**Kick-off: vacuum lifting attachment for slabs, 200 kg**

A dealer in lifting equipment wants a vacuum lifter to sell to stone and glass workshops. Their staff lift slabs flat off a stack and stand them upright in racks or saws. One person has to do this without carrying the weight, and local fitters must be able to repair the lifter with catalogue parts.

**What it handles**
- Slabs and panes to 200 kg and 20 mm thick, from 750 x 550 mm upward, picked up to 50 mm off centre.
- It turns them between flat and upright in 15 s at most, stops wherever the operator lets go, and stays there if the air fails.
- About 50 lifts a day, indoors, with wet slabs and stone dust.

**What it fits**
- A 250 kg hoist with a DIN 15401 No. 0.25 hook. The lifter stays under 40 kg.
- Low workshops and rack aisles: at most 700 mm high and 1300 mm wide.
- Shop air at 6 to 8 bar through an 8 mm tube. There is no mains supply at the hook.

**The operator**
- With the handle in its normal position, hands stay at least 1 m from the hook line. The handle must adjust to the user's height and take 200 N on one grip.

**Safety, to EN 13155**
- It holds twice the rated load, flat or upright, at the weakest vacuum at which it may still work.
- It holds a slab for five minutes after the air fails, and warns audibly of weak vacuum.
- Letting go takes two deliberate acts.

**Business**
- 200 a year, at a works cost of about 2,500 euros.
- We are a sheet-metal and welding shop. The budget pays for one mould. Our tumbler takes pieces to 300 mm long, and no longer than 150 times their wall.

---

## What the slab asks for

The rated slab weighs 200 × 9.81 = 1962 N. Four cases size the lifter:

- **Flat, 50 mm off centre toward the handle:** this loads the tilt drive most.
- **Upright:** the slab hangs on friction alone.
- **50 mm off centre along the beam:** one end carries 981 × (1 + 50/460) = 1088 N with the arms fully out, as a slab this heavy needs.
- **200 N on one grip:** this loads the handle and its lock.

## Choices weighed at the limits

| Question | Option | Outcome |
|---|---|---|
| Tilt | Hand latch | It sits under about 197 N m; once drawn, the slab swings free |
| Tilt | Air cylinder, 80 bore | 2720 N × 58 mm, less a tenth for seals, is 142 N m: too weak |
| Tilt | **Air cylinder, 100 bore** | 232 N m on the same basis |
| Cylinder's place | Behind the column | The upright slab passes at most 30 mm behind the column: no room |
| Cylinder's place | **Inside the column** | Adds no height or width |
| Vacuum source | Electric pump | Needs mains or a heavy battery |
| Vacuum source | **Air ejector** | Runs on the air already there |
| Reserve | Separate tank | Another vessel to weld, carry and pay for |
| Reserve | **Closed beam** | 34 × 34 × 1002 mm inside, about 1.15 litres |
| Pad seal | 180 mm | Holds 1.7 times the load upright at −65 kPa: fails |
| Pad seal | **220 mm** | Holds 2.5 times |

## Four pads that reach small slabs

A 220 mm seal at −65 kPa pulls 2.47 kN. Upright, with friction taken as 0.5, four pads hold 4 × 2.47 × 0.5 = 4.9 kN, or 2.5 times the load. Friction on wet, dusty stone needs a test.

The pads slide on two cross arms, and the arms slide on one beam. Each arm moves 250 mm inward and each pad 76 mm. The pads then cover 647 × 480 mm.

Six star knobs clamp the slides. Each presses a steel shoe with a 1 mm rubber lining on the tube. Upright, a pad puts up to about 545 N on its clamp. At 3 N m on the knob it should hold about 1150 N, still to be tested. The stud's dog point carries the shoe's share of that grip to the channel.

The beam is 40 × 40 × 3 tube. At its 5 mm vacuum port it bears 1088 N × 416 mm / 4.4 cm³ = 103 MPa. At twice the load that is 206 MPa. S235 would leave little beside a welded port, so the beam is S355.

## Tilting without letting the slab swing

The hinge lies 47 mm behind the beam's centre and 58 mm above the pad faces. The off-centre slab asks for 1962 × 97 mm = 190 N m when flat, plus about 7 for the frame. Upright, a 20 mm slab asks for 1962 × 68 mm = 133 N m. At 6 bar the cylinder pulls 4420 N on a 58 mm arm, 258 N m, and pushes upright with 308 N m. Its 125 mm stroke gives the 90 degrees.

A 16 mm pin turns in two bronze bushes, 20 mm long. Upright, the rod's push and the weight add up to 4.2 kN. An off-centre slab brings one bush to about 3.0 kN, or 3000 / (16 × 20) = 9.4 MPa.

A double check valve below the cylinder holds the frame wherever the lever is released, even if a tube on the handle bursts. End locks hold it flat and upright with no air. Three needles on the handle set the speed.

## Where to put the eye

The flat slab's centre lies at x = 0, and the upright one's at x = 115. No fixed eye suits both. I put it at x = 15, close to the flat slab, because slabs are picked up flat. The handle's weight and an upright slab then make the lifter lean; see the check.

## A handle that locks at the user's height

The handle is 42.4 × 2 tube on a 15 mm pitch pin. It is long enough to keep a hand on the tilt lever 1 m from the hook line while the lifter hangs straight; on a tube 150 mm shorter, the lever itself would stand at only about 930 mm. A 200 N push at the grip's middle gives 200 × 1145 mm = 229 N m, or about 11.5 kN on the lock pin at 20 mm radius. The 6 mm ball-lock pin is rated at 35 kN in double shear. Ten holes in the cheeks and three in the knuckle give steps of 18 degrees. The fork turns a quarter each way to pass narrow places.

## Grip, release and warning

A slide valve beside the left hand sends air pulses to a bistable vacuum valve. Pushing its sleeve grips. To let go, the operator presses a catch and then pulls the sleeve. Air that fails or returns changes nothing. The ejector's non-return valve shuts in the reserve.

A 9 V block feeds the alarm. A hand switch could be left off under a slab, so gripping turns the alarm and its lamp on. It sounds when the vacuum is weaker than −65 kPa, when a lead to the sensing switch then in use breaks, or when the battery falls below 7 V, which still drives the sounder. It stays quiet while the pads are released. If the air fails and the slab is freed by the drain cock, the alarm sounds until the air is back and the sleeve has been pulled, or until the battery drawer is pulled out.

## Pieces for 200 a year

The one mould goes to the pad rubber, at 800 pads a year. The cost aim rules out castings and press tools elsewhere, so the metal pieces are cut, folded, sawn or turned.

| Pieces | Material | Process and what it asks |
|---|---|---|
| Column, pad plates, hinge lugs, tongue | S235 | Laser-cut, the column folded; welded |
| Arms, handle, fork, pivot tube | S235 | Sawn tube, drilled or coped, welded |
| Beam | S355 | Sawn; welded airtight, galvanised inside and out through vents |
| Sleeves, holders, cheeks, valve plate | S355, cold-forming grade | Folded at an inside radius of one thickness |
| Knuckle | S355 | Turned; bored after welding |
| Hinge pins | C45 | Turned, tapped at both ends |
| Cover | DC01, 2 mm | Five folds; at 1.5 mm its 238 mm height exceeds the tumbler's 150 walls |
| Shoes, keepers, linings | S355, DC01, NBR | Laser-cut; keepers folded |
| Pad inserts, manifold | 6061-T6 | Cut, drilled, tapped |
| Pad rubbers | NBR | Press-moulded on the inserts |

Column and beam are too long for the tumbler, so their open edges are broken by machine. Cylinder, valves, ejector, regulator, separator, gauge, switches, bushes, knobs and fittings are bought.

## Hoses across moving joints

Coiled hoses follow the arms and pads. Four clips under the handle hold the supply, two tilt lines and two pilot tubes, with loops in the column for the handle's pitch. No vacuum line crosses the handle's joints. A water separator stands between the pads and the vacuum valve. Its drain cock turns only while pressed in, because a plain one would vent the pads in one act.

## Assembly and service

1. Weld and coat the frames, and leak-test the beam.
2. Fit the supply tee and check valve, then pin the cylinder under the top plate.
3. Fit ejector, separator and valve panel, then cheeks and regulator.
4. Hang the beam and set the clevis on its thread, so the piston reaches its cap before the tongue meets the column.
5. Add arms, pads and shoes, then the handle.
6. Run the hoses, screw on the cover, set the needles under load and lift twice the load.

The battery drawer pulls out without tools. Six screws free the cover; two plugs and the gauge's tube are then pulled off. Six more free each pad's rubber, once its hose is pulled off.

## Check against the brief

| Target | Verdict |
|---|---|
| 200 kg, 50 mm off centre | Met by calculation: 197 N m asked, 232 available; proof lift to follow |
| Slabs from 750 × 550 | Met if centred: 647 × 480. Missed 50 mm off centre across the 550 mm side: two pads then overhang the edge by 15 mm, so only 35 mm is allowed. Two 228 mm pads need 456 mm, and 550 − 2 × 50 leaves 450. Question to the buyer: will 35 mm do here? |
| Flat to upright | Hinge met, 90 degrees. Missed free on the hook: the rated slab leans about 8 degrees when upright. Flat, it leans about 3, or 7 if it is 50 mm off centre toward the handle. Correcting this takes up to roughly 135 N on the grips. The hinge must turn about 8 degrees past flat: levelling moves the slab further toward the handle, so the 7 grow by the depths of slab and hinge below the hook, 607 / 539. Crank, stroke, end lock, column height and the gap between beam and column have to be worked out. Past upright it cannot: at the column's top, 482 mm above the hinge, 8 degrees take 482 × tan 8° = 68 mm, and a tall slab has 30. Question to the buyer: may the operator hold it upright by the grips? |
| 15 s | To be tested; needles set for 11 s |
| Stops anywhere, stays without air | By check valve and end locks; leakage and the give of the trapped air to be tested |
| 50 lifts a day | Bush wear to be tested |
| Wet slabs and dust | Coated steel and separator; to be tested |
| Under 40 kg | Met: 29.9 kg specified. The pieces add up to an estimated 32.6 kg; with the slab that is 233 kg, within the hoist's 250 |
| 700 high, 1300 wide | Width met: 1147. Height met with the frame flat and the handle level: 612. Missed with the frame upright: about 920, because the front pads then hang below the column. Question to the buyer: does the limit count upright, where a large slab hangs lower still? |
| Hook, air, no mains | Met: 30 × 50 slot, 8 mm inlet, 9 V battery |
| Hands 1 m away | Met on the grips: 1263 mm level, 1208 one step up or down. At 54 degrees it is 801. Met on the tilt lever only with the handle level and the lifter straight: 1081 mm, less 22 for its throw and 50 for half a hand's width, leaves 1009. Missed when a flat slab makes it lean: about 996 at 3 degrees, 975 at 7. One step up, a hand on the lever comes to about 930. The lever must sit further out; how far has to be worked out before release |
| Height adjustment, 200 N | Steps of 18 degrees: met. 200 N up or down: met by calculation, with about 11.5 kN on a 35 kN pin, and 200 × 1119 mm / 2.45 cm³ = 91 MPa at the root of the S235 tube. 200 N sideways bends the stepped cheeks and is to be tested |
| Twice the load | Upright, the pads hold 2.5 times by calculation, or 2.3 on the most loaded pad of an off-centre slab. Wet friction is to be tested, and so are the clamps: about 1150 N against 1090. Flat, the pads hold 5 times a centred load. With twice the load 50 mm toward the handle, the end lock must bear (2 × 190 + 7) / 0.058 = 6.7 kN, more than the cylinder pulls; the lock's rating must be had from its maker and the bending of the sleeves worked out, then both are to be tested |
| Five minutes without air | To be tested |
| EN 13155 as a whole | To be assessed |
| Repair with catalogue parts | Met for air units, switches, bushes and fittings; missed for pad rubbers, shoe linings and the alarm board, which are our own. Question to the buyer: can the dealer list these three as spares? |
| Audible warning | Met at −65 kPa. Before that, only the regulator's gauge shows lost supply. A weak battery sounds the alarm below 7 V. With a flat battery, or none, there is no alarm, and only the lamp that stays dark at gripping shows it. This stays open: before release, either a dead battery must block gripping or an air-driven warning must be added |
| Two acts to release | Met at the slide valve, and at the separator's drain cock, which also vents the pads: it must be pressed in and then turned. It must stay shut under load |
| 2,500 euros | Not costed; served by one mould, catalogue air parts and the beam as tank |

One habit must be taught. After a long stand, the lever is first pushed toward the end where the frame already is, because an end lock lifts only once the cylinder has taken its load.

## What holds up the release

The wider tilt, a tilt lever further out and the cure for a dead battery are not yet in the model that follows. They hold up the lifter's release, and so do the end lock's rating, the bending of the sleeves, the tests named above and the buyer's answers.

design.py (build123d, millimetres) builds the pieces and their assembly, and ends with product, the parts list, where each made piece names the folder of its shop programs. Its other words: bodies: what moves as one, the first standing still; joins: how the copies of a body hold; joints: a tree, each at 0 in the pose drawn; after: joints that move first; holds_by: the pair that keeps a setting, or hand, or load; stops: copies that meet at the end of a range; loops: pins that close a linkage; cables: drawn only; order: each copy with the way it comes from, and how far; show: about six seconds of the product at work; stands: false if it is held, hung or bolted down; mounted: what a wall, door or bench holds; comes_out: pulls right out; carries: the load of its use; yearly: how many are made in a year; spec: the ratings, loads, sizes and flows of such a product; drives: what moves each axis; tools: tool points with their payload. Part 1 of 3:

FILE: design.py
"""Compressed-air vacuum lifter for slabs: four pads, 200 kg, tilted by an air cylinder."""
from math import acos, atan2, cos, degrees, dist, hypot, pi, radians, sin, tan

from build123d import *


WIDTH, HEIGHT = 1147, 612
G14, G14_PITCH = 13.157, 1.337  # ISO 228 G1/4
G18, G18_PITCH = 9.728, 0.907  # ISO 228 G1/8
HOSE, PILOT = 8, 4  # push-in tubes: power and vacuum, signals
CLEAR = {3: 3.4, 4: 4.5, 5: 5.5, 6: 6.6, 8: 9, 10: 11}  # ISO 273 holes
WASHER = {6: (6.4, 12, 1.6), 10: (10.5, 20, 2)}  # ISO 7089
PITCHES = {3: 0.5, 4: 0.7, 5: 0.8, 6: 1, 8: 1.25, 10: 1.5}
WELD_NUTS = {5: (9, 4, 0.7), 6: (10, 5, 0.75), 8: (14, 6.5, 0.9), 10: (17, 8, 1.15)}  # DIN 929: flats, height, collar
NUT_HOLE = {5: 7, 6: 8, 8: 10.5, 10: 12.5}  # DIN 929: takes the collar
BUSH_PRESS = 0.04  # a bush as sold is this much over its H7 seat
LEAD_IN = 0.5  # at the mouth of every seat
EDGE_BREAK = 0.4  # on the open edges of beam and column, which are too long to tumble
PIN_PLAY, PIN_THREAD = 0.05, 17  # pivot pins: play in their bushes, depth of their end threads

# Pads
PAD_D, PAD_RIM, PAD_X = 228, 2, 202
DECK = 38  # top of the pad plates, underside of arms and beam
PLATE_D, PLATE_T = 176, 3
PAD_TOP = DECK - PLATE_T
INSERT_D, INSERT_T = 164, 10
PAD_SCREWS = [(76 * cos(radians(a)), 76 * sin(radians(a))) for a in (45, 90, 135, 225, 270, 315)]
PAD_PORT = (72 * cos(radians(292.5)), 72 * sin(radians(292.5)))
PAD_FLOOR, RIB_FACE, RIB_RADII = 19, 11, (20, 40, 60)
SCREEN_D, SCREEN_T, SCREEN_LIP = 12, 3, 0.7  # it lies between the insert and a lip of the rubber

# H-frame
BEAM, BEAM_WALL, BEAM_R, BEAM_L = 40, 3, 4.5, 1008
ARM, ARM_WALL, ARM_R, ARM_REACH = 35, 2, 4, 245
ARM_Y = (WIDTH - PAD_D) / 2
CHANNEL_T, SIDE_PLAY, HEAD_ROOM = 3, 0.5, 5
SLEEVE_L, HOLDER_L = 60, 50
SLEEVE_HALF = BEAM / 2 + SIDE_PLAY + CHANNEL_T
ARM_L = ARM_REACH - SLEEVE_HALF
STRAP_HALF, CAP_T = 38, 3
SHOE_T, SHOE_W, SHOE_TIP, SHOE_END = 3, 30, -22, 33
LINING_T = 1  # rubber under each shoe: 3 N m on the knob hold 1150 N
KEEPER_T, KEEPER_W, KEEPER_H = 2, 26, 18
STUD_L = 20
DOG_D, DOG_L = 7, 2.5  # ISO 4028 dog point on the stud; it keys the shoe to its channel
STOP_HEAD = 10
INNER_STOP = (16, 10, 6)  # under the beam
ARM_TRAVEL, PAD_OUT = 250, 3
PAD_TRAVEL = PAD_X - PLATE_D / 2 - STRAP_HALF
BEAM_STOP_OUT = ARM_Y + SLEEVE_L / 2 + STOP_HEAD / 2
BEAM_STOP_IN = ARM_Y - ARM_TRAVEL - SLEEVE_L / 2 - INNER_STOP[1] / 2
ARM_STOP = PAD_X + PAD_OUT + HOLDER_L / 2 + STOP_HEAD / 2
DRAIN_AT, DRAIN_D = 15, 5  # plating drains under the arms
STOP_BUSH = (12, 10, 16, 10.5)  # body, spigot, length, depth of thread; it is blind, to keep the beam airtight
WELD_CHAMFER = 2  # round each stop bush and vent socket; the weld fills it and is dressed flush
BEAM_PORT_Y, BEAM_PORT_D = 44, 5  # the beam is the vacuum reserve, of 1.15 litres
PORT_SOCKET, VENT_SOCKET = (14, 8), (18, 11)  # DIN 2986 half sockets G1/8 and G1/4: diameter, length
VENT_Y, VENT_SEAT, VENT_PLUG_L = 484, 18.25, 10  # under each end: the zinc runs in and out, then a flush plug shuts it
TEE = (-13, 56, 109)  # from the floor under its sleeve
TEE_D, TEE_REACH, TEE_HOLE, TEE_T = 15, 27, 10, 3

# Column
COL, COL_W, COL_T, COL_X, COL_TOP = 120, 126, 3, 15, 540
COL_FRONT, COL_BACK, COL_SIDE = COL_X - COL / 2, COL_X + COL / 2, COL_W / 2
COL_IN = COL_SIDE - COL_T
COL_CHIN, THROAT_R, NOSE_R = 163, 15, 24  # the nose is concentric with the tilt pin, 3 clear of the beam
DECK_T = 6  # top plate
EYE_W, EYE_T, EYE_R, EYE_SHOULDER, EYE_TAB = 96, 10, 29, 15, 70
SLOT_W, SLOT_L, SLOT_Z = 30, 50, 32
EXHAUST, AIR_HOLE, COIL_HOLE = (-14, 481), (-14, 227), (52, 128)
GROMMET_HOLE = 11
SCREW_X = -34
COVER_SCREW_Z = (316, 417, 518)
CHEEK_SCREW_Z = (186, 226, 266)
SUPPLY_TEE = (COL_BACK - COL_T - TEE_D / 2, 46, AIR_HOLE[1])  # on the back wall
SUPPLY_SCREWS = [(SUPPLY_TEE[1] - TEE_HOLE, SUPPLY_TEE[2] + dz) for dz in (-TEE_HOLE, TEE_HOLE)]

# Tilt hinge and crank
TILT = (47, DECK + BEAM / 2)
COL_FOOT = TILT[1] - NOSE_R
TILT_PIN, TILT_BORE, PIVOT_D, BUSH_FLANGE = 16, 20, 28, 2
LUG_T, LUG_R, LUG_BORE = 6, 20, 16.25
LUG_Y = COL_SIDE + BUSH_FLANGE + 0.5
TILT_PIN_L = 2 * (LUG_Y + LUG_T)
TONGUE_T, TONGUE_BAND = 10, 7
CRANK, CRANK_R, CRANK_BORE = (-7, 128), 19, 18
CLEVIS_W, CLEVIS_L, CLEVIS_PIN = 32, 64, 16  # DIN 71752 G 16 x 32
CLIP_GROOVE, CLIP_T, PIN_FLOAT = 12, 1.3, 0.2  # DIN 6799 12

# Tilt cylinder, round, 100 x 125, hung inside the column
# At 6 bar it pulls the frame level with 258 N m, and pushes it upright with 308; a centred slab asks for 99 and 134.
HANGER = (COL_X, 466)
BORE, STROKE, BARREL, END_CAP, PISTON_L = 100, 125, 105, 28, 20
REAR_EYE_W, REAR_EYE_R, BARREL_FROM = 50, 16, 22
BARREL_TO = BARREL_FROM + STROKE + 2 * END_CAP + PISTON_L
AIR_PORTS = (BARREL_TO - END_CAP / 2, BARREL_FROM + END_CAP / 2)  # to level, to upright
PORT_TURN, PORT_R = -45, BARREL / 2 + 0.5  # both ports face the column's near rear corner
END_LOCK = (24, 6)  # cover of the lock in each cap: diameter, height
ROD_D, ROD_OUT, ROD_THREAD, ROD_THREAD_L, ROD_NUT = 25, 39, 16, 32, (24, 8)  # the clevis is set on this thread so that, with the rod right out, the frame is upright and its tongue clear of the column
LEAN = degrees(atan2(HANGER[0] - CRANK[0], HANGER[1] - CRANK[1]))
HANGER_IN, HANGER_HEEL, PIN_WAY = REAR_EYE_W / 2 + 0.5, 24, 22  # its two lugs, and the hole by which their pin goes in

# Double check valve, on the back wall under the cylinder
CHECK, CHECK_AT = (22, 32, 40), (COL_BACK - COL_T, -41, 78)
CHECK_LINES, CHECK_IN_Z, CHECK_OUT_X = (8, -8), 18, -8  # to level, to upright; from the handle, to the cylinder
CHECK_SCREW_Z = (6, 32)

# Panel with manifold and vacuum valve, and the board
PANEL_T, PANEL_FOOT, PANEL_LEAN, PANEL_L = 2, (-66, 0, 305), 8, 142  # it leans with the cylinder
PANEL_FLANGE, PANEL_HALF, PANEL_NECK = (24, 74, 34), 53, (36, 90)  # from, to, depth; its far edge steps in for the pilot tubes
PANEL_SCREWS, SINK = [(SCREW_X, z) for z in (336, 366)], 6.8  # for ISO 10642 M3 heads
MANIFOLD, MANIFOLD_AT = (28, 80, 32), (0, 8)
GALLERY_Z, GALLERY_D, GALLERY_L = 17, 8.8, 72
SUCTION_Y, SWITCH_Y, GAUGE_PORT_Y, OUTLET_Y = 22, -4, -24, (7, 28)
MANIFOLD_SCREWS = [(-34, 27), (34, 27)]
VACUUM_BODY, VACUUM_AT = (18, 80, 35), (-12, 102)
VACUUM_PORTS, VACUUM_PILOTS = (-28, -2, 10), (9, 26)  # 1 from the reserve, 2 to the pads, 3 to the air; grip, release
VACUUM_SCREWS = [(-16, 7), (34, 17.5)]
EJECTOR_L, EJECTOR_W, EJECTOR_H, EJECTOR_PORT = 92, 22, 26, COL_IN + VACUUM_AT[0] + VACUUM_PORTS[0]
CLINCH = {3: (4.2, 6.3, 1.5), 4: (5.4, 7.9, 2)}  # self-clinching nuts: hole, body, height
BOARD, BOARD_AT, STANDOFF_L, STANDOFF_HOLE = (70, 44, 1.6), (-70, 448), 8, 4.2
BOARD_HOLES = [(x, y) for x in (-30.5, 30.5) for y in (-17.5, 17.5)]
JST = {"XH": (2.5, 2.45, 5.75, 7, 9.8), "PH": (2, 1.95, 4.5, 6, 8)}  # pitch, last pin to end, width, height, height with the plug
# Series, poles and place of J1 to J6. Only J1 and J2 are alike; with their leads swapped, weak vacuum still sounds the alarm.
SOCKETS, SOCKET_Y = [("XH", 2, -25.5), ("XH", 2, -17), ("XH", 3, -7), ("XH", 4, 5.5), ("PH", 2, 17), ("PH", 3, 25.5)], 9
SOCKET_WALL, SOCKET_FLOOR, SOCKET_KEY = 0.75, 2, 1.5

# Cover
COVER_T = 2  # stiff enough to be tumbled
COVER_FRONT, COVER_BACK, COVER_FOOT, COVER_BROW = -125, -24, 301, 460
COVER_NOSE, COVER_TAPER, ROOF_ANGLE = 36, 45, 45
GAUGE_Z, POWER_Z, TEST_Z = 428, 376, 336
GAUGE_M, POWER_M, TEST_M = 40, 16, 12
SOUNDER_AT, SOUNDER_D, SOUNDER_EARS = 80, 32, 26
BATTERY, SOUND_HOLE = (-75, 462), (-75, 493)
BATTERY_FLANGE, BATTERY_CASE, DRAWER = (32, 50, 2), (22.6, 32, 48.5), (20, 29, 46.5)
BATTERY_SCREWS = [(x, z) for x in (-11.5, 11.5) for z in (-21.5, 21.5)]

# Filter regulator
REGULATOR = (20, -98, 306)
REG_SHELF, REG_T, REG_NECK = 325, 2, 30
REG_SCREWS = [(REGULATOR[0] + dx, 342) for dx in (-17, 17)]

# Water separator, outside the far wall
SEPARATOR, SEP_HEAD, SEP_T, SEP_NECK = (22, COL_SIDE + 28, 415), 44, 3, 36
SEP_SCREWS = [(SEPARATOR[0] + dx, SEPARATOR[2] + 26) for dx in (-14, 14)]
SEP_HOSE_Z = 506

# Handle
PITCH = (-127, 257)
PITCH_RANGE, FORK_RANGE = (-72, 54), 90
CHEEK_T, CHEEK_R, CHEEK_BEND, CHEEK_ANGLE, CHEEK_FOOT = 6, 30, -53, 45, 166
INDEX_R, INDEX_D, INDEX_WAY, INDEX_COUNT = 20, 6.2, 6.4, 10
INDEX_HOLES = [(INDEX_R * cos(radians(a)), INDEX_R * sin(radians(a))) for a in (0, 90, 270)]
DOWELS = [(19 * cos(radians(a)), 19 * sin(radians(a))) for a in (135, 315)]
DOWEL_D, DOWEL_L, DOWEL_SEAT, DOWEL_DEPTH = 8, 16, 7.98, 11.5
KNUCKLE_W, KNUCKLE_R, DISC_T = 48, 26, 5
CHEEK_IN = KNUCKLE_W / 2 + DISC_T + 0.4
HANDLE_PIN, HANDLE_BORE, HANDLE_FLANGE = 15, 17, 23  # pitch pin and its two bushes
WRAPPED_L, WRAPPED_T = 12, 1  # ISO 3547 flanged bushes
PITCH_PIN_L = 2 * (CHEEK_IN + CHEEK_T)
LOCK_PIN_L = 82  # 75 to its balls
BAR_D, BAR_HOLE, BAR_R, BAR_ANGLE = 8, 8.1, 31, -35  # pitch stop
BAR = (BAR_R * cos(radians(BAR_ANGLE)), BAR_R * sin(radians(BAR_ANGLE)))
TUBE_D, TUBE_WALL, TUBE_END = 42.4, 2, -1202  # DN 32 tube; its length keeps a hand on the tilt lever 1 m from the hook line
TUBE_START = PITCH[0] - 16  # as sawn, before it is coped to the knuckle
TUBE_L = TUBE_START - TUBE_END
PLUG_D, PLUG_T = TUBE_D - 2 * TUBE_WALL - 0.2, 8
CLIP_X = [-230 - 295 * k for k in range(4)]
CLIP_DROP, CLIP_W = 31, 46
UPRIGHT_LANE, LEVEL_LANE, PILOT_LANE, SUPPLY_LANE = LANES = (-16.5, -7.5, 7.5, 16.5)
CLIP_SCREW, CLIP_PILOT = 4.8, 3.8  # tapping screws
HUB_D, HUB_WALL, HUB_L, HUB_X = 48.3, 2.6, 78, TUBE_END + 0.3  # DN 40 tube
FORK_STOP_X, FORK_PIN_X, SET_SCREW_X, FORK_X = -1128, -1142, -1152, -1162
FORK_PIN_D, FORK_PIN_HOLE, FORK_PIN_L = 8, 8.2, 58  # 50 to its balls
HUB_STEP = (8, 3.5)  # length, height over the axis; its two faces meet the stop screw's head
END_WASHER_D, END_WASHER_T = 46, 3
FORK_D, FORK_WALL, FORK_L, FORK_ANGLE, FORK_SCREWS = 25, 2, 267, 60, (85, 135)
FORK_BUSH = (10, 2, FORK_D)  # diameter, wall, length; it keeps a bolt from crushing the tube
COPE_D, GRIP_L = HUB_D + 0.1, 98
TRAY, TRAY_T, TRAY_FROM, TRAY_LIP = (120, 68, 50), 1.5, 46, 10
VALVE_X, VALVE_BODY, VALVE_PAD = -1020, (62, 36, 24), (62, 32, 4)
VALVE_Z = PITCH[1] + TUBE_D / 2 + VALVE_PAD[2]
VALVE_SCREWS = [(-20, -11), (24, 11)]
VALVE_PORTS = [(0, -1), (20, -1), (10, 1), (-10, 1)]  # to level, to upright, supply, exhaust
LEVER_X, LEVER_THROW = -46, 18
RELEASE = (92, -43, 16)  # along, beside and above the far fork arm
RELEASE_T, RELEASE_EAR, RELEASE_STROKE = 3, 26, 8
SLEEVE_FROM, SLEEVE_END = 6 + RELEASE_STROKE, 44  # in the middle, where its springs hold it
COLLAR = SLEEVE_END + RELEASE_STROKE
RELEASE_L = COLLAR + 8
RELEASE_PORTS = [(-2, -4.5), (-2, 4.5)]  # grip, release
FEED_LOOP = (-1058, 135, 252)  # corner of the slide valve's supply tube, with slack for the fork's turn each way
CATCH_W, CATCH_FOOT, CATCH_STROKE = 4, 5.6, 3
ELBOW_RISE, ELBOW_LEG, TWIN_RISE, TWIN_TURN = 12, 34, 28, 45
SMALL_RISE, SMALL_LEG = 11, 26  # G1/8 elbows
SEP_HOLES = [(SEPARATOR[0] + side * (SEP_HEAD / 2 + ELBOW_RISE), SEP_HOSE_Z) for side in (-1, 1)]  # over the separator's elbows

UP, DOWN, LEFT, RIGHT, NEAR, FAR = (0, 0, 1), (0, 0, -1), (-1, 0, 0), (1, 0, 0), (0, -1, 0), (0, 1, 0)
BASE = (Align.CENTER, Align.CENTER, Align.MIN)
HANG = (Align.CENTER, Align.CENTER, Align.MAX)


# ---------------------------------------------------------------- shared features

def at(point, z_dir=UP, x_dir=None):
    return Location(Plane(point, x_dir=x_dir, z_dir=z_dir))


def span(x0, x1, y0, y1):
    """A rectangle by its edges."""
    return Polygon((x0, y0), (x1, y0), (x1, y1), (x0, y1), align=None, mode=Mode.PRIVATE)


def bent(points, t):
    """Section of sheet along a centre line, with an inside radius of one thickness."""
    line = [Vector(*p) for p in points]
    ways = [(b - a).normalized() for a, b in zip(line, line[1:])]
    normals = [Vector(-w.Y, w.X) for w in ways]
    mitres = [normals[0], *((m + n) / (1 + m.dot(n)) for m, n in zip(normals, normals[1:])), normals[-1]]
    with BuildSketch() as section:
        left, right = ([p + m * side * t / 2 for p, m in zip(line, mitres)] for side in (1, -1))
        Polygon(*right, *reversed(left), align=None)
        for p, m, u, v in zip(line[1:], mitres[1:], ways, ways[1:]):
            turn = 1 if u.cross(v).Z > 0 else -1
            for side, radius in ((turn, t), (-turn, 2 * t)):
                fillet(section.vertices().sort_by_distance(p + m * side * t / 2)[0], radius)
    return section.sketch


def flange(plane, middle, way, width, angle, t):
    """A bend on an edge of the sheet that lies on plane, and the plane of the flange beyond it (x away from the bend)."""
    edge = plane * Location((*middle, 0), (0, 0, way))
    edge = Plane(edge)
    axis = Axis(edge.from_local_coords((0, 0, 2 * t if angle > 0 else -t)), edge.y_dir * (-1 if angle > 0 else 1))
    corners = [(0, -width / 2, 0), (0, width / 2, 0), (0, width / 2, t), (0, -width / 2, t)]
    bend = Solid.revolve(Face(Wire.make_polygon([edge.from_local_coords(c) for c in corners])), abs(angle), axis)
    origin = axis.position + (edge.origin - axis.position).rotate(axis, abs(angle))
    turn = Axis((0, 0, 0), axis.direction)
    return bend, Plane(origin, x_dir=edge.x_dir.rotate(turn, abs(angle)), z_dir=edge.z_dir.rotate(turn, abs(angle)))


def setback(angle, t):
    """From the outside corner of a bend to its start."""
    return 2 * t * tan(radians(angle / 2))


def turned(*profile):
    """A round piece about z, from the (radius, z) corners of its section."""
    with BuildPart() as piece:
        with BuildSketch(Plane.XZ):
            Polygon(*profile, align=None)
        revolve(axis=Axis.Z)
    return piece.part


def ring(outer, bore, length):
    with BuildPart() as piece:
        with BuildSketch():
            Circle(outer / 2)
            Circle(bore / 2, mode=Mode.SUBTRACT)
        extrude(amount=length)
    return piece.part


def rod(d, start, way, length):
    """A round feature: a boss when added, a hole when subtracted."""
    return Solid.make_cylinder(d / 2, length, Plane(start, z_dir=way))


def drilled(d, start, way, depth, tap=None, tap_depth=0):
    """A blind hole with the drill's point, and its thread at the major diameter."""
    point = Solid.make_cone(d / 2, 0, d / 2 / tan(radians(59)), Plane(Vector(start) + Vector(way) * depth, z_dir=way))
    return rod(d, start, way, depth).fuse(point, *([rod(tap, start, way, tap_depth)] if tap else []))


def lead_in(d, start, way, size=LEAD_IN):
    """The chamfer at a hole's mouth."""
    return Solid.make_cone(d / 2 + size, d / 2, size, Plane(start, z_dir=way))


def tangent(spot, r, side):
    """Where a line from spot touches a circle about the origin."""
    turn = atan2(spot[1], spot[0]) + side * acos(r / hypot(*spot))
    return r * cos(turn), r * sin(turn)


def hexagon(flats, z0, z1):
    with BuildPart() as piece:
        with BuildSketch(Plane.XY.offset(z0)):
            RegularPolygon(flats / 2, 6, major_radius=False)
        extrude(amount=z1 - z0)
    return piece.part


# ---------------------------------------------------------------- column

def make_column():
    """Channel, open to the front; its foot is cut back for the tilting frame. Its open edges are broken by EDGE_BREAK after folding."""
    side, back, nose = COL_SIDE - COL_T / 2, COL_BACK - COL_T / 2, TILT[0] - NOSE_R
    with BuildPart() as column:
        with BuildSketch(Plane.XY.offset(COL_FOOT)):
            add(bent([(COL_FRONT, -side), (back, -side), (back, side), (COL_FRONT, side)], COL_T))
        extrude(amount=COL_TOP - COL_FOOT)
        with BuildSketch(Plane.XZ) as outline:
            throat = (nose, COL_CHIN - (nose - COL_FRONT))
            Polygon((nose, COL_FOOT), (COL_BACK + 1, COL_FOOT), (COL_BACK + 1, COL_TOP), (COL_FRONT, COL_TOP), (COL_FRONT, COL_CHIN), throat, align=None)
            fillet(outline.vertices().sort_by_distance((nose, COL_FOOT, 0))[0], NOSE_R)
            fillet(outline.vertices().sort_by_distance((*throat, 0))[0], THROAT_R)
        extrude(amount=COL, both=True, mode=Mode.INTERSECT)
        with BuildSketch(Plane.XZ):
            for spots, d in (([TILT], PIVOT_D + 0.3), ([COIL_HOLE], GROMMET_HOLE), ([(SCREW_X, z) for z in COVER_SCREW_Z], NUT_HOLE[6]), ([(SCREW_X, z) for z in CHEEK_SCREW_Z], NUT_HOLE[8])):
                with Locations(*spots):
                    Circle(d / 2)
        extrude(amount=COL, both=True, mode=Mode.SUBTRACT)
        with BuildSketch(Plane.XZ):
            for spots, d in (([EXHAUST], 13.5), ([AIR_HOLE], GROMMET_HOLE), (REG_SCREWS, NUT_HOLE[5])):
                with Locations(*spots):
                    Circle(d / 2)
        extrude(amount=COL, mode=Mode.SUBTRACT)
        with BuildSketch(Plane.XZ):  # the far wall
            for spots, d in (([HANGER], PIN_WAY), (SEP_HOLES, GROMMET_HOLE), (SEP_SCREWS, NUT_HOLE[5])):
                with Locations(*spots):
                    Circle(d / 2)
        extrude(amount=-COL, mode=Mode.SUBTRACT)
        for mouth, way in panel_screw_holes():
            add([rod(CLEAR[3], mouth, way, COL_T), lead_in(CLEAR[3], mouth, way, (SINK - CLEAR[3]) / 2)], mode=Mode.SUBTRACT)
        for mouth, d in back_threads():
            add(rod(d, mouth, LEFT, COL_T), mode=Mode.SUBTRACT)
    return column.part


def back_threads():
    """Mouth and size of the back wall's tapped holes, for the supply tee and the check valve."""
    return [*(((COL_BACK, y, z), 3) for y, z in SUPPLY_SCREWS), *(((COL_BACK, CHECK_AT[1], CHECK_AT[2] + z), 4) for z in CHECK_SCREW_Z)]


def panel_screw_holes():
    """Mouth and way in; the cover hides the heads."""
    return [((x, side * COL_SIDE, z), (0, -side, 0)) for x, z in PANEL_SCREWS for side in SIDES]


def column_room():
    """The inside of the channel, less a gap for the weld."""
    with BuildSketch() as room:
        add(span(COL_FRONT, COL_BACK - COL_T - 0.1, 0.1 - COL_IN, COL_IN - 0.1))
        fillet(room.vertices().group_by(Axis.X)[-1], COL_T)
    return room.sketch


def make_top_plate():
    with BuildPart() as plate:
        with BuildSketch():
            add(column_room())
            with Locations((COL_X, 0)):
                Rectangle(EYE_TAB + 0.2, EYE_T + 0.2, mode=Mode.SUBTRACT)
        extrude(amount=DECK_T)
    return plate.part


def make_cylinder_lug():
    """Welded under the top plate, on each side of the cylinder's eye"""
    top = COL_TOP - DECK_T - HANGER[1]
    toe, heel = (-REAR_EYE_R, top), (HANGER_HEEL, top)
    with BuildPart() as lug:
        with BuildSketch():
            Polygon(toe, tangent(toe, REAR_EYE_R, 1), tangent(heel, REAR_EYE_R, -1), heel, align=None)
            Circle(REAR_EYE_R)
            Circle(CLEVIS_PIN / 2, mode=Mode.SUBTRACT)
        extrude(amount=-LUG_T)
        add(lead_in(CLEVIS_PIN, (0, 0, -LUG_T), UP), mode=Mode.SUBTRACT)
    return lug.part


def make_eye():
    crown = HEIGHT - COL_TOP - EYE_R
    with BuildPart() as eye:
        with BuildSketch():
            with BuildLine():
                arc = CenterArc((0, crown), EYE_R, 30, 120)
                Polyline(arc @ 1, (-EYE_W / 2, EYE_SHOULDER), (-EYE_W / 2, 0), (-EYE_TAB / 2, 0), (-EYE_TAB / 2, -DECK_T),
                         (EYE_TAB / 2, -DECK_T), (EYE_TAB / 2, 0), (EYE_W / 2, 0), (EYE_W / 2, EYE_SHOULDER), arc @ 0)
            make_face()
            with Locations((0, SLOT_Z)):
                SlotOverall(SLOT_L, SLOT_W, rotation=90, mode=Mode.SUBTRACT)  # takes a DIN 15401 No. 0.25 hook
        extrude(amount=EYE_T)
    return eye.part


def make_pivot_tube():
    with BuildPart() as tube:
        add(ring(PIVOT_D, TILT_BORE, COL_W))
        add([lead_in(TILT_BORE, (0, 0, 0), UP), lead_in(TILT_BORE, (0, 0, COL_W), DOWN)], mode=Mode.SUBTRACT)
    return tube.part


def pivot_pin(d, length, thread):
    """Tapped at both ends."""
    with BuildPart() as pin:
        Cylinder((d - PIN_PLAY) / 2, length, align=BASE)
        chamfer(pin.edges().filter_by(GeomType.CIRCLE), 0.5)
        for z, way in ((0, UP), (length, DOWN)):
            add(drilled(round(thread - PITCHES[thread] + 0.01, 1), (0, 0, z), way, PIN_THREAD + 4, thread, PIN_THREAD), mode=Mode.SUBTRACT)
    return pin.part


def make_tilt_pin():
    return pivot_pin(TILT_PIN, TILT_PIN_L, 10)


def panel_nuts():
    """Where the screws of manifold and vacuum valve pass the panel."""
    return [(y0 + y, z0 + z) for (y0, z0), screws in ((MANIFOLD_AT, MANIFOLD_SCREWS), (VACUUM_AT, VACUUM_SCREWS)) for y, z in screws]


def make_panel():
    """Bridges the column in front of the cylinder; carries manifold and vacuum valve"""
    t, (low, high, deep), half, (neck, over) = PANEL_T, PANEL_FLANGE, PANEL_HALF, PANEL_NECK
    side = COL_IN - t / 2
    with BuildPart() as panel:
        with BuildSketch(Plane.XY.offset(low)):
            add(bent([(deep, -side), (t / 2, -side), (t / 2, side), (deep, side)], t))
        extrude(amount=high - low)
        fillet(panel.edges().filter_by(Axis.Y).group_by(Axis.X)[-1], 4)
        with BuildSketch(Plane.YZ) as web:
            Polygon((-half, 0), (half, 0), (half, high + 1), (neck, over), (neck, PANEL_L), (-half, PANEL_L), align=None)
            fillet([v for v in web.vertices() if not low < v.Y < over - 1], 4)
        extrude(amount=t)
        for y, z in panel_nuts():
            add(rod(CLINCH[4][0], (0, y, z), RIGHT, t), mode=Mode.SUBTRACT)
        for x, z in PANEL_SCREWS:
            add(rod(CLINCH[3][0], point(PANEL.inverse(), x, -COL_SIDE, z), FAR, COL_W), mode=Mode.SUBTRACT)
    return panel.part


def manifold_ports():
    """Mouth, way in, drill, depth, thread and its depth of each port."""
    _, long, high = MANIFOLD
    return [((0, -long / 2, GALLERY_Z), FAR, GALLERY_D, GALLERY_L, G18, 9),
            *(((0, y, 0), UP, 11.8, GALLERY_Z - 2, G14, 10.5) for y in OUTLET_Y),
            ((0, SUCTION_Y, high), DOWN, 11.8, high - GALLERY_Z, G14, 10.5),
            *(((0, y, high), DOWN, GALLERY_D, high - GALLERY_Z, G18, 9) for y in (SWITCH_Y, GAUGE_PORT_Y))]


def make_manifold():
    """Joins the hose to the separator, both coiled hoses, gauge and vacuum switch"""
    with BuildPart() as manifold:
        Box(*MANIFOLD, align=BASE)
        for mouth, way, d, depth, thread, thread_depth in manifold_ports():
            add(drilled(d, mouth, way, depth, thread, thread_depth), mode=Mode.SUBTRACT)
        for y, z in MANIFOLD_SCREWS:
            add(rod(CLEAR[4], (-MANIFOLD[0] / 2, y, z), RIGHT, MANIFOLD[0]), mode=Mode.SUBTRACT)
    return manifold.part


def make_alarm_board():
    """Pulses sounder and lamp if vacuum or battery is weak while the pads grip"""
    with BuildPart() as board:
        with BuildSketch():
            Rectangle(*BOARD[:2])
            with Locations(*BOARD_HOLES):
                Circle(STANDOFF_HOLE / 2, mode=Mode.SUBTRACT)
        extrude(amount=BOARD[2])
    return board.part


def make_regulator_bracket():
    leg, shelf, reach = -COL_SIDE - REG_T / 2 - REGULATOR[1], REG_T / 2, 23.5
    with BuildPart() as bracket:
        with BuildSketch(Plane.YZ):
            add(bent([(-22, shelf), (leg, shelf), (leg, 24)], REG_T))
        extrude(amount=reach, both=True)
        fillet(bracket.edges().filter_by(Axis.Y).group_by(Axis.Z)[-1], 6)
        fillet(bracket.edges().filter_by(Axis.Z).group_by(Axis.Y)[0], 20)
        add(rod(REG_NECK + 0.5, (0, 0, 0), UP, REG_T), mode=Mode.SUBTRACT)
        for x, z in REG_SCREWS:
            add(rod(CLEAR[5], (x - REGULATOR[0], leg - REG_T, z - REG_SHELF), FAR, 2 * REG_T), mode=Mode.SUBTRACT)
    return bracket.part


def make_cover():
    """One blank: front, roof, two tapered flanks and two sides."""
    t, corner = COVER_T, 90 - COVER_TAPER
    half, brow = COVER_NOSE - setback(corner, t), COVER_BROW - setback(ROOF_ANGLE, t)
    flank = (COL_SIDE + t - COVER_NOSE) / sin(radians(COVER_TAPER))
    depth = flank * cos(radians(COVER_TAPER))
    flank -= setback(corner, t) + setback(COVER_TAPER, t)
    side_from = COVER_FRONT + depth + setback(COVER_TAPER, t)
    knee, top = COVER_BROW + depth - 0.5, COL_TOP - 1
    front = Plane((COVER_FRONT, 0, 0), x_dir=FAR, z_dir=RIGHT)
    with BuildPart() as cover:
        with BuildSketch(front):
            add(span(-half, half, COVER_FOOT, brow - 2))
            add(span(1.6 - half, half - 1.6, brow - 2, brow))
            for z, d in ((GAUGE_Z, GAUGE_M), (POWER_Z, POWER_M), (TEST_Z, TEST_M)):
                with Locations((0, z)):
                    Circle(d / 2 + 0.2, mode=Mode.SUBTRACT)
        extrude(amount=t)
        bend, roof = flange(front, (0, brow), 90, 2 * half - 3.2, ROOF_ANGLE, t)
        add(bend)
        with BuildSketch(roof):
            widest, end = depth / sin(radians(ROOF_ANGLE)) + 0.5, (COL_FRONT - COVER_FRONT) / sin(radians(ROOF_ANGLE)) - 2 * t
            edge = [(0, half - 1.6), (widest, COL_SIDE - 0.4), (end, COL_SIDE - 0.4)]
            Polygon(*[(x, -y) for x, y in edge], *reversed(edge), align=None)
            with Locations((SOUNDER_AT - setback(ROOF_ANGLE, t), 0)):
                Circle(SOUNDER_D / 2 + 0.2, mode=Mode.SUBTRACT)
                with Locations((0, -SOUNDER_EARS), (0, SOUNDER_EARS)):
                    Circle(CLEAR[3] / 2, mode=Mode.SUBTRACT)
        extrude(amount=t)
        with BuildPart():
            middle = (COVER_FOOT + brow - 2) / 2
            bend, taper = flange(front, (half, middle), 0, brow - 2 - COVER_FOOT, corner, t)
            add(bend)
            with BuildSketch(taper):
                Polygon((0, COVER_FOOT - middle), (flank, COVER_FOOT - middle), (flank, knee - middle), (0, COVER_BROW - middle), align=None)
            extrude(amount=t)
            bend, _ = flange(taper, (flank, (COVER_FOOT + knee) / 2 - middle), 0, knee - COVER_FOOT, COVER_TAPER, t)
            add(bend)
            with BuildSketch(Plane.XZ.offset(-COL_SIDE - t)):
                ridge = COVER_FRONT + top - COVER_BROW
                Polygon((side_from, COVER_FOOT), (COVER_BACK, COVER_FOOT), (COVER_BACK, top), (ridge, top), (side_from, knee), align=None)
                with Locations(*[(SCREW_X, z) for z in COVER_SCREW_Z]):
                    Circle(CLEAR[6] / 2, mode=Mode.SUBTRACT)
            extrude(amount=t)
            mirror(about=Plane.XZ)
        with BuildSketch(Plane.XZ.offset(COL_SIDE)):
            with Locations(BATTERY):
                RectangleRounded(BATTERY_CASE[0] + 0.4, BATTERY_CASE[1] + 0.4, 0.5)
                with Locations(*BATTERY_SCREWS):
                    Circle(CLINCH[3][0] / 2)
            with Locations(SOUND_HOLE):
                Circle(4)
        extrude(amount=t, mode=Mode.SUBTRACT)
        for x, y in BOARD_HOLES:
            add(rod(CLEAR[3], point(CARD, x, y), FAR, 2 * STANDOFF_L), mode=Mode.SUBTRACT)
    return cover.part


# ---------------------------------------------------------------- handle

def make_near_cheek():
    """Steps in from the column's side to the knuckle."""
    t, turn = CHEEK_T, radians(CHEEK_ANGLE)
    low, top = PITCH[1] - CHEEK_R, PITCH[1] + CHEEK_R
    step = (COL_SIDE - CHEEK_IN - 3 * t * (1 - cos(turn))) / sin(turn)
    neck = CHEEK_BEND - 3 * t * sin(turn) - step * cos(turn)
    foot, wall = CHEEK_FOOT + 4, Plane.XZ.offset(COL_SIDE)
    with BuildPart() as cheek:
        with BuildSketch(wall) as root:
            Polygon((CHEEK_BEND, foot), (CHEEK_BEND + 4, CHEEK_FOOT), (COVER_BACK, CHEEK_FOOT), (COVER_BACK, top), (CHEEK_BEND, top), align=None)
            fillet(root.vertices().group_by(Axis.X)[-1], 7)
            with Locations(*[(SCREW_X, z) for z in CHEEK_SCREW_Z]):
                Circle(CLEAR[8] / 2, mode=Mode.SUBTRACT)
        extrude(amount=t)
        middle = (foot + top) / 2
        bend, slant = flange(wall, (CHEEK_BEND, middle), 180, top - foot, -CHEEK_ANGLE, t)
        add(bend)
        with BuildSketch(slant):
            Polygon((0, middle - top), (step, middle - top), (step, middle - low), (0, middle - foot), align=None)
        extrude(amount=t)
        bend, _ = flange(slant, (step, middle - PITCH[1]), 0, 2 * CHEEK_R, CHEEK_ANGLE, t)
        add(bend)
        with BuildSketch(Plane.XZ.offset(CHEEK_IN)):
            add(span(PITCH[0], neck, low, top))
            with Locations(PITCH):
                Circle(CHEEK_R)
                Circle(HANDLE_PIN / 2, mode=Mode.SUBTRACT)
                with PolarLocations(INDEX_R, INDEX_COUNT, 90):
                    Circle(INDEX_D / 2, mode=Mode.SUBTRACT)
                with Locations(BAR):
                    Circle(BAR_HOLE / 2, mode=Mode.SUBTRACT)
        extrude(amount=t)
        add(lead_in(HANDLE_PIN, (PITCH[0], -CHEEK_IN - t, PITCH[1]), FAR), mode=Mode.SUBTRACT)
    return cheek.part


def make_far_cheek():
    with BuildPart() as cheek:
        add(make_near_cheek())
        mirror(about=Plane.XZ, mode=Mode.REPLACE)
    return cheek.part


def make_stop_bar():
    """Ties the cheeks and ends the pitch"""
    with BuildPart() as bar:
        Cylinder(BAR_D / 2, PITCH_PIN_L, align=BASE)
    return bar.part


def make_pitch_pin():
    return pivot_pin(HANDLE_PIN, PITCH_PIN_L, 8)


def make_knuckle():
    """Boss at the handle's root; it turns on the pitch pin."""
    half = KNUCKLE_W / 2
    with BuildPart() as knuckle:
        with BuildSketch(Plane.XZ):
            Circle(KNUCKLE_R)
            Circle(HANDLE_BORE / 2, mode=Mode.SUBTRACT)
            with Locations(*INDEX_HOLES):
                Circle(INDEX_WAY / 2, mode=Mode.SUBTRACT)
        extrude(amount=half, both=True)
        for side in SIDES:
            inward = (0, -side, 0)
            add(lead_in(HANDLE_BORE, (0, side * half, 0), inward), mode=Mode.SUBTRACT)
            for x, z in DOWELS:
                add([rod(DOWEL_SEAT, (x, side * half, z), inward, DOWEL_DEPTH), lead_in(DOWEL_SEAT, (x, side * half, z), inward)], mode=Mode.SUBTRACT)
    return knuckle.part


def make_index_disc():
    """Sits round the flange of a pitch bush and takes the lock pin; the stop bar runs in its notch."""
    ease = 0.5 / BAR_R * 180 / pi
    with BuildPart() as disc:
        with BuildSketch():
            Circle(CHEEK_R)
            with BuildLine(mode=Mode.PRIVATE):
                track = CenterArc((0, 0), BAR_R, BAR_ANGLE + PITCH_RANGE[0] + ease, PITCH_RANGE[1] - PITCH_RANGE[0] - 2 * ease)
            SlotArc(track, BAR_D + 1, mode=Mode.SUBTRACT)
            Circle(HANDLE_FLANGE / 2 + 0.2, mode=Mode.SUBTRACT)
            with Locations(*INDEX_HOLES):
                Circle(INDEX_D / 2, mode=Mode.SUBTRACT)
            with Locations(*DOWELS):
                Circle(DOWEL_SEAT / 2, mode=Mode.SUBTRACT)
        extrude(amount=DISC_T)
        add([lead_in(DOWEL_SEAT, (x, y, z), way) for x, y in DOWELS for z, way in ((0, UP), (DISC_T, DOWN))], mode=Mode.SUBTRACT)
    return disc.part


def make_handle_tube():
    """Coped to the knuckle; two crossed holes take the fork's pin."""
    with BuildPart() as tube:
        with BuildSketch(Plane.YZ):
            Circle(TUBE_D / 2)
            Circle(TUBE_D / 2 - TUBE_WALL, mode=Mode.SUBTRACT)
        extrude(amount=TUBE_L)
        add(rod(2 * KNUCKLE_R + 0.1, (PITCH[0] - TUBE_END, -TUBE_D, 0), FAR, 2 * TUBE_D), mode=Mode.SUBTRACT)
        for way in (FAR, UP):
            add(rod(FORK_PIN_HOLE, Vector(FORK_PIN_X - TUBE_END, 0, 0) - Vector(way) * TUBE_D, way, 2 * TUBE_D), mode=Mode.SUBTRACT)
        for x, d in [(FORK_STOP_X, 4), *((x, CLIP_PILOT) for x in CLIP_X)]:
            add(rod(d, (x - TUBE_END, 0, 0), DOWN, TUBE_D), mode=Mode.SUBTRACT)
    return tube.part


def make_fork_bush():
    d, wall, length = FORK_BUSH
    return ring(d, d - 2 * wall, length)


def make_handle_plug():
    return ring(PLUG_D, 8, PLUG_T)


def make_valve_pad():
    with BuildPart() as pad:
        with BuildSketch():
            RectangleRounded(*VALVE_PAD[:2], 3)
            with Locations(*VALVE_SCREWS):
                Circle(2, mode=Mode.SUBTRACT)
        extrude(amount=VALVE_PAD[2])
    return pad.part


def make_hub():
    """Turns the fork a quarter turn each way about the handle, to pass a narrow place."""
    with BuildPart() as hub:
        with BuildSketch(Plane.YZ):
            Circle(HUB_D / 2)
            Circle(HUB_D / 2 - HUB_WALL, mode=Mode.SUBTRACT)
        extrude(amount=HUB_L)
        with BuildSketch(Plane.XZ):
            add(span(HUB_L - HUB_STEP[0], HUB_L, -HUB_D, HUB_STEP[1]))
        extrude(amount=HUB_D, both=True, mode=Mode.SUBTRACT)
        add(rod(FORK_PIN_HOLE, (FORK_PIN_X - HUB_X, -HUB_D, 0), FAR, 2 * HUB_D), mode=Mode.SUBTRACT)
        add(rod(NUT_HOLE[6], (SET_SCREW_X - HUB_X, 0, 0), DOWN, HUB_D), mode=Mode.SUBTRACT)
    return hub.part


def make_fork_arm():
    """Coped to the hub."""
    hub_way = Vector(cos(radians(FORK_ANGLE)), -sin(radians(FORK_ANGLE)), 0)
    with BuildPart() as arm:
        with BuildSketch(Plane.YZ):
            Circle(FORK_D / 2)
            Circle(FORK_D / 2 - FORK_WALL, mode=Mode.SUBTRACT)
        extrude(amount=FORK_L)
        add(rod(COPE_D, hub_way * -HUB_L, hub_way, 2 * HUB_L), mode=Mode.SUBTRACT)
        for x in FORK_SCREWS:
            add(rod(FORK_BUSH[0] + 0.1, (x, 0, -FORK_D), UP, 2 * FORK_D), mode=Mode.SUBTRACT)
    return arm.part


def make_end_washer():
    return ring(END_WASHER_D, CLEAR[8], END_WASHER_T)


def make_tray():
    """Holds the hoist's pendant beside the right hand."""
    (length, width, height), t = TRAY, TRAY_T
    half, end = width / 2 - 2 * t, TRAY_FROM + length - 2 * t
    reach = (end - 2 - TRAY_FROM) / 2
    with BuildPart() as tray:
        with BuildSketch():
            add(span(TRAY_FROM, end - 2, -half, half))
            add(span(end - 2, end, 1.5 - half, half - 1.5))
            with Locations(*[(x, 0) for x in FORK_SCREWS]):
                Circle(CLEAR[5] / 2, mode=Mode.SUBTRACT)
        extrude(amount=t)
        bend, wall = flange(Plane.XY, (TRAY_FROM + reach, half), 90, 2 * reach, 90, t)
        add(bend)
        with BuildSketch(wall):
            add(span(0, height - 4 * t, -reach, reach))
        extrude(amount=t)
        bend, lip = flange(wall, (height - 4 * t, 0), 0, 2 * reach, 90, t)
        add(bend)
        with BuildSketch(lip) as rim:
            add(span(0, TRAY_LIP - 2 * t, -reach, reach))
            fillet(rim.vertices().group_by(Axis.X)[-1], 2)
        extrude(amount=t)
        mirror(about=Plane.XZ)
        bend, stop = flange(Plane.XY, (end, 0), 0, 2 * half - 3, 90, t)
        add(bend)
        with BuildSketch(stop) as rim:
            add(span(0, 28, 1.5 - half, half - 1.5))
            fillet(rim.vertices().group_by(Axis.X)[-1], 3)
        extrude(amount=t)
    return tray.part


def make_valve_plate():
    """Carries the release valve beside the left hand, on a dropped tab with an ear."""
    t, (along, beside, above) = RELEASE_T, RELEASE
    edge, tab, drop, r = beside + 25, 30, 10, RELEASE_EAR / 2
    middle, rise = along - 2 * t - 1 - tab / 2, above - FORK_D / 2 + drop + t
    with BuildPart() as plate:
        with BuildSketch() as outline:
            add(span(TRAY_FROM, TRAY_FROM + TRAY[0], edge, 13))
            fillet(outline.vertices(), 5)
            with Locations(*[(x, 0) for x in FORK_SCREWS]):
                Circle(CLEAR[5] / 2, mode=Mode.SUBTRACT)
            add(span(middle - tab / 2, middle + tab / 2, edge - 1, edge))
        extrude(amount=t)
        bend, wall = flange(Plane.XY, (middle, edge - 1), -90, tab, -90, t)
        add(bend)
        with BuildSketch(wall):
            add(span(0, drop, -tab / 2, tab / 2))
        extrude(amount=t)
        bend, shelf = flange(wall, (drop, 0), 0, tab, 90, t)
        add(bend)
        centre = edge - 1 - 3 * t - beside
        with BuildSketch(shelf):
            add(span(0, centre + r, -tab / 2, tab / 2))
            add(span(centre - r, centre + r, tab / 2, tab / 2 + 1))
        extrude(amount=t)
        bend, ear = flange(shelf, (centre, tab / 2 + 1), 90, RELEASE_EAR, 90, t)
        add(bend)
        with BuildSketch(ear):
            add(span(0, rise, -r, r))
            with Locations((rise, 0)):
                Circle(r)
                Circle(13.5 / 2, mode=Mode.SUBTRACT)
        extrude(amount=t)
    return plate.part


# ---------------------------------------------------------------- H-frame and pads

def square_tube(size, wall, r):
    with BuildSketch() as section:
        RectangleRounded(size, size, r)
        RectangleRounded(size - 2 * wall, size - 2 * wall, r - wall, mode=Mode.SUBTRACT)
    return section.sketch


def tube_cap(size, wall, r):
    with BuildPart() as cap:
        with BuildSketch():
            RectangleRounded(size - 2 * wall - 0.3, size - 2 * wall - 0.3, r - wall)
        extrude(amount=CAP_T)
    return cap.part


def beam_holes():
    """Mouth, way in and size of each hole that is chamfered for a flush weld: stop bushes above, vent sockets below."""
    return [hole for side in SIDES for hole in (((0, side * BEAM_STOP_OUT, BEAM / 2), DOWN, STOP_BUSH[1] + 0.1), ((0, side * VENT_Y, -BEAM / 2), UP, VENT_SEAT))]


def make_beam():
    """Welded airtight between its caps, and galvanised inside and out; a welded socket rings its port."""
    with BuildPart() as beam:
        with BuildSketch(Plane.XZ):
            add(square_tube(BEAM, BEAM_WALL, BEAM_R))
        extrude(amount=BEAM_L / 2, both=True)
        chamfer([edge for end in beam.faces().filter_by(Axis.Y) for edge in end.outer_wire().edges()], EDGE_BREAK)
        for mouth, way, d in beam_holes():
            add([rod(d, mouth, way, BEAM_WALL), lead_in(d, mouth, way, WELD_CHAMFER)], mode=Mode.SUBTRACT)
        add(rod(BEAM_PORT_D, (0, BEAM_PORT_Y, BEAM / 2), DOWN, BEAM_WALL), mode=Mode.SUBTRACT)
    return beam.part


def make_stop_bush():
    """Takes a stop screw; set into the beam's top from inside, and welded from outside"""
    body, spigot, length, thread_depth = STOP_BUSH
    with BuildPart() as bush:
        add(turned((0, -length), (body / 2, -length), (body / 2, -BEAM_WALL), (spigot / 2, -BEAM_WALL), (spigot / 2, -LEAD_IN), (spigot / 2 - LEAD_IN, 0), (0, 0)))
        add(drilled(5, (0, 0, 0), DOWN, thread_depth + 2, 6, thread_depth), mode=Mode.SUBTRACT)
    return bush.part


def make_inner_stop():
    with BuildPart() as stop:
        Box(*INNER_STOP, align=HANG)
        fillet(stop.edges().filter_by(Axis.Z), 2)
    return stop.part


def make_beam_cap():
    return tube_cap(BEAM, BEAM_WALL, BEAM_R)


def make_lug():
    """Sits on the beam's upper rear corner and carries the tilt pin; the pair is drilled first, and welded on a mandrel."""
    half, pin = BEAM / 2, TILT[0]
    with BuildPart() as lug:
        with BuildSketch() as outline:
            Polygon((-2, half), (half, half), (half, -LUG_R), (pin, -LUG_R), (pin, LUG_R), (half + 4, half + 11), (-2, half + 11), align=None)
            fillet(outline.vertices().group_by(Axis.Y)[-1], 8)
            with Locations((pin, 0)):
                Circle(LUG_R)
                Circle(LUG_BORE / 2, mode=Mode.SUBTRACT)
        extrude(amount=LUG_T)
        add(lead_in(LUG_BORE, (pin, 0, LUG_T), DOWN), mode=Mode.SUBTRACT)
    return lug.part


def make_tongue():
    """Crank of the tilt: it rises from the beam to the cylinder's clevis."""
    band, eye = BEAM / 2 + TONGUE_BAND, Vector(CRANK[0], CRANK[1] - TILT[1])
    rear, front = (eye + Vector(tangent((side * band - eye.X, band - eye.Y), CRANK_R, side)) for side in (1, -1))
    with BuildPart() as tongue:
        with BuildSketch() as outline:
            Polygon((-band, -band), (band, -band), (band, band), rear, front, (-band, band), align=None)
            fillet(outline.vertices().group_by(Axis.Y)[0], BEAM_R + TONGUE_BAND)
            RectangleRounded(BEAM + 0.2, BEAM + 0.2, BEAM_R, mode=Mode.SUBTRACT)
            with Locations(eye):
                Circle(CRANK_R)
                Circle(CRANK_BORE / 2, mode=Mode.SUBTRACT)
        extrude(amount=TONGUE_T / 2, both=True)
        add(lead_in(CRANK_BORE, (eye.X, eye.Y, TONGUE_T / 2), DOWN), mode=Mode.SUBTRACT)
    return tongue.part


def channel(tube, length):
    """Folded round three sides of a square tube, with room for the shoe and a hole for the knob's nut."""
    side, top = tube / 2 + SIDE_PLAY + CHANNEL_T / 2, tube + HEAD_ROOM + CHANNEL_T / 2
    with BuildPart() as piece:
        with BuildSketch(Plane.YZ):
            add(bent([(-side, 0), (-side, top), (side, top), (side, 0)], CHANNEL_T))
        extrude(amount=length / 2, both=True)
        add(rod(NUT_HOLE[10], (0, 0, tube), UP, HEAD_ROOM + CHANNEL_T), mode=Mode.SUBTRACT)
    return piece.part


def make_sleeve():
    return channel(BEAM, SLEEVE_L)


def make_holder():
    return channel(ARM, HOLDER_L)


def make_strap():
    """Closes the sleeve, ties both arms and stops the pads."""
    with BuildPart() as strap:
        Box(2 * STRAP_HALF, SLEEVE_L, CHANNEL_T, align=HANG)
        fillet(strap.edges().filter_by(Axis.Z), 4)
    return strap.part


def make_arm():
    with BuildPart() as arm:
        with BuildSketch(Plane.YZ):
            add(square_tube(ARM, ARM_WALL, ARM_R))
        extrude(amount=ARM_L)
        add(rod(NUT_HOLE[6], (ARM_STOP - SLEEVE_HALF, 0, 0), UP, ARM), mode=Mode.SUBTRACT)
        add(rod(DRAIN_D, (STRAP_HALF - SLEEVE_HALF + DRAIN_AT, 0, 0), DOWN, ARM), mode=Mode.SUBTRACT)
    return arm.part


def make_arm_cap():
    return tube_cap(ARM, ARM_WALL, ARM_R)


def make_tee_bracket():
    """Welded to the sleeve's inner end"""
    t, leg, shelf = TEE_T, SLEEVE_HALF - TEE_T / 2, TEE[2] - TEE_D / 2 - TEE_T / 2
    start, end = SLEEVE_L / 2, TEE[1] + 17
    with BuildPart() as bracket:
        with BuildSketch(Plane.XZ):
            add(bent([(leg, DECK + 8), (leg, shelf), (TEE[0] - TEE_HOLE - 6, shelf)], t))
        extrude(amount=-end)
        with BuildSketch(Plane.YZ):
            Polygon((start, DECK + 8), (start + 16, DECK + 8), (end, DECK + 28), (end, shelf + t), (TEE[1] - 6, shelf + t), (TEE[1] - 6, DECK + 38), (start, DECK + 38), align=None)
        extrude(amount=BEAM, both=True, mode=Mode.INTERSECT)
        for dx in (-TEE_HOLE, TEE_HOLE):
            add(rod(3, (TEE[0] + dx, TEE[1] + TEE_HOLE, shelf - t), UP, 2 * t), mode=Mode.SUBTRACT)
    return bracket.part

def shoe_plate(t):
    with BuildPart() as plate:
        with BuildSketch() as outline:
            add(span(SHOE_TIP, SHOE_END, -SHOE_W / 2, SHOE_W / 2))
            fillet(outline.vertices(), 2)
        extrude(amount=t)
    return plate.part


def make_shoe():
    """Spreads the knob's force to the tube's side walls, and passes its grip to the stud's dog point"""
    with BuildPart() as shoe:
        add(shoe_plate(SHOE_T))
        add(rod(DOG_D + 0.2, (0, 0, 0), UP, SHOE_T), mode=Mode.SUBTRACT)
    return shoe.part


def make_shoe_lining():
    """Bonded under the shoe, so that the clamp holds an upright slab"""
    return shoe_plate(LINING_T)


def make_shoe_keeper():
    """Welded to the shoe's end; it keeps the loosened shoe on the knob's stud, and bears no load."""
    t = KEEPER_T
    with BuildPart() as keeper:
        with BuildSketch(Plane.XZ):
            add(bent([(SHOE_END + t / 2, 1), (SHOE_END + t / 2, KEEPER_H - t / 2), (SHOE_TIP, KEEPER_H - t / 2)], t))
        extrude(amount=KEEPER_W / 2, both=True)
        add(rod(CLEAR[10], (0, 0, KEEPER_H), DOWN, t), mode=Mode.SUBTRACT)
    return keeper.part


def pad_disc(d, t, screw, port):
    with BuildPart() as disc:
        with BuildSketch():
            Circle(d / 2)
            with Locations(*PAD_SCREWS):
                Circle(screw / 2, mode=Mode.SUBTRACT)
            with Locations(PAD_PORT):
                Circle(port / 2, mode=Mode.SUBTRACT)
        extrude(amount=t)
    return disc.part


def make_pad_plate():
    return pad_disc(PLATE_D, PLATE_T, CLEAR[6], 21)


def make_pad_insert():
    """Bonded in the rubber"""
    return pad_disc(INSERT_D, INSERT_T, 6, G18)


def pad_body():
    """The rubber with its insert: flared lip, and ribs that bear the slab."""
    r, neck = PAD_D / 2, INSERT_D / 2 + 3
    with BuildPart() as body:
        with BuildSketch(Plane.XZ):
            with BuildLine():
                Polyline((r - 4, 0), (r, 0), (r, PAD_RIM))
                ThreePointArc((r, PAD_RIM), (r - 13, 16.5), (neck + 0.3, 29))
                Polyline((neck + 0.3, 29), (neck, PAD_TOP), (0, PAD_TOP), (0, PAD_FLOOR), (neck - 3, PAD_FLOOR))
                ThreePointArc((neck - 3, PAD_FLOOR), (r - 16, 12.5), (r - 4, 0))
            make_face()
        revolve(axis=Axis.Z)
        with BuildPart():
            with BuildSketch(Plane.XZ):
                for x in RIB_RADII:
                    Polygon((x - 2, RIB_FACE), (x + 2, RIB_FACE), (x + 3, PAD_FLOOR), (x - 3, PAD_FLOOR), align=None)
            revolve(axis=Axis.Z)
            with BuildSketch():
                for turn in (22.5, 112.5):
                    Rectangle(INSERT_D, 8, rotation=turn)  # air channels
            extrude(amount=PAD_FLOOR, mode=Mode.SUBTRACT)
    return body.part


def screen_seat():
    r, top = SCREEN_D / 2, PAD_TOP - INSERT_T
    return turned((0, PAD_FLOOR), (r - SCREEN_LIP, PAD_FLOOR), (r - SCREEN_LIP, top - SCREEN_T), (r, top - SCREEN_T), (r, top), (0, top)).moved(Location(PAD_PORT))


def make_pad_rubber():
    with BuildPart() as rubber:
        add(pad_body())
        add(rod(INSERT_D, (0, 0, PAD_TOP), DOWN, INSERT_T), mode=Mode.SUBTRACT)
        add(screen_seat(), mode=Mode.SUBTRACT)
    return rubber.part


# ---------------------------------------------------------------- standard parts

CAP_HEADS = {3: (5.5, 2.5), 4: (7, 3), 5: (8.5, 4), 6: (10, 5)}  # ISO 4762: head, key
BUTTON_HEADS = {3: (5.7, 1.65, 2), 5: (9.5, 2.75, 3), 6: (10.5, 3.3, 4), 8: (14, 4.4, 5), 10: (17.5, 5.5, 6)}  # ISO 7380: head, height, key
LOCK_NUTS = {5: (8, 4.7, 6.2)}  # ISO 7040: flats, hexagon, height


def make_cap_screw(d, length):
    head, key = CAP_HEADS[d]
    with BuildPart() as screw:
        add(turned((0, -length), (d / 2 - 0.4, -length), (d / 2, 0.4 - length), (d / 2, 0), (head / 2, 0), (head / 2, 0.9 * d), (head / 2 - 0.1 * d, d), (0, d)))
        add(hexagon(key, 0.45 * d, d), mode=Mode.SUBTRACT)
    return screw.part


def make_button_screw(d, length):
    head, high, key = BUTTON_HEADS[d]
    with BuildPart() as screw:
        with BuildSketch(Plane.XZ):
            with BuildLine():
                Polyline((0.62 * key, high), (0, high), (0, -length), (d / 2 - 0.4, -length), (d / 2, 0.4 - length), (d / 2, 0), (head / 2, 0), (head / 2, 0.15 * high))
                SagittaArc((0.62 * key, high), (head / 2, 0.15 * high), 0.11 * high)
            make_face()
        revolve(axis=Axis.Z)
        add(hexagon(key, 0.4 * high, high), mode=Mode.SUBTRACT)
    return screw.part


def make_flange_screw():
    """ISO 7380-2 M8x12."""
    with BuildPart() as screw:
        add(make_button_screw(8, 12))
        add(turned((0, 0), (8.9, 0), (8.9, 1), (7.6, 1.5), (0, 1.5)))
    return screw.part


def make_sunk_screw(d, length):
    with BuildPart() as screw:
        add(turned((0, -length), (0.4 * d, -length), (d / 2, 0.1 * d - length), (d / 2, -0.62 * d), (1.12 * d, 0), (0, 0)))
        add(hexagon(0.625 * d, -0.4 * d, 0), mode=Mode.SUBTRACT)
    return screw.part


def make_washer(d):
    bore, outer, t = WASHER[d]
    return ring(outer, bore, t)


def make_nut(flats, d, high):
    with BuildPart() as nut:
        add(hexagon(flats, 0, high))
        add(rod(d, (0, 0, 0), UP, high), mode=Mode.SUBTRACT)
    return nut.part


def make_weld_nut(d):
    flats, high, collar = WELD_NUTS[d]
    with BuildPart() as nut:
        add(make_nut(flats, d, high))
        add(ring(NUT_HOLE[d] - 0.1, d, collar).moved(Location((0, 0, -collar))))
    return nut.part


def make_lock_nut(d):
    flats, body, high = LOCK_NUTS[d]
    with BuildPart() as nut:
        add(make_nut(flats, d, body))
        add(turned((d / 2, body), (0.47 * flats, body), (0.4 * flats, high), (d / 2, high)))
    return nut.part


def make_clinch_nut(d):
    hole, body, high = CLINCH[d]
    return turned((d / 2, -0.9), (hole / 2, -0.9), (hole / 2, 0), (body / 2, 0), (body / 2, high), (d / 2, high))


def make_set_screw(d, length):
    with BuildPart() as screw:
        add(turned((0, -length), (d / 3, -length), (d / 2, d / 6 - length), (d / 2, -0.5), (d / 2 - 0.5, 0), (0, 0)))
        add(hexagon(d / 2, -d / 2, 0), mode=Mode.SUBTRACT)
    return screw.part


def make_tapping_screw(d, length):
    with BuildPart() as screw:
        add(turned((0, -length), (0.5, -length), (d / 2, 0.8 * d - length), (d / 2, 0), (0.95 * d, 0), (0.95 * d, 0.48 * d), (0.63 * d, 0.83 * d), (0, 0.83 * d)))
        with BuildSketch(Plane.XY.offset(0.83 * d)):
            for turn in (0, 90):
                Rectangle(d, 0.2 * d, rotation=turn)
        extrude(amount=-0.45 * d, mode=Mode.SUBTRACT)
    return screw.part


def make_dowel(d, length):
    return turned((0, 0), (d / 2 - 0.6, 0), (d / 2, 0.6), (d / 2, length - 0.6), (d / 2 - 0.6, length), (0, length))


def flanged_bush(bore, seat, length, flange_d, flange_t):
    """It is pressed in until its flange, on z = 0, meets the face."""
    r, tip = (seat + BUSH_PRESS) / 2, flange_t - length
    return turned((bore / 2, tip), (r - 0.5, tip), (r, tip + 0.5), (r, 0), (flange_d / 2, 0), (flange_d / 2, flange_t), (bore / 2 + 0.3, flange_t), (bore / 2, flange_t - 0.3))
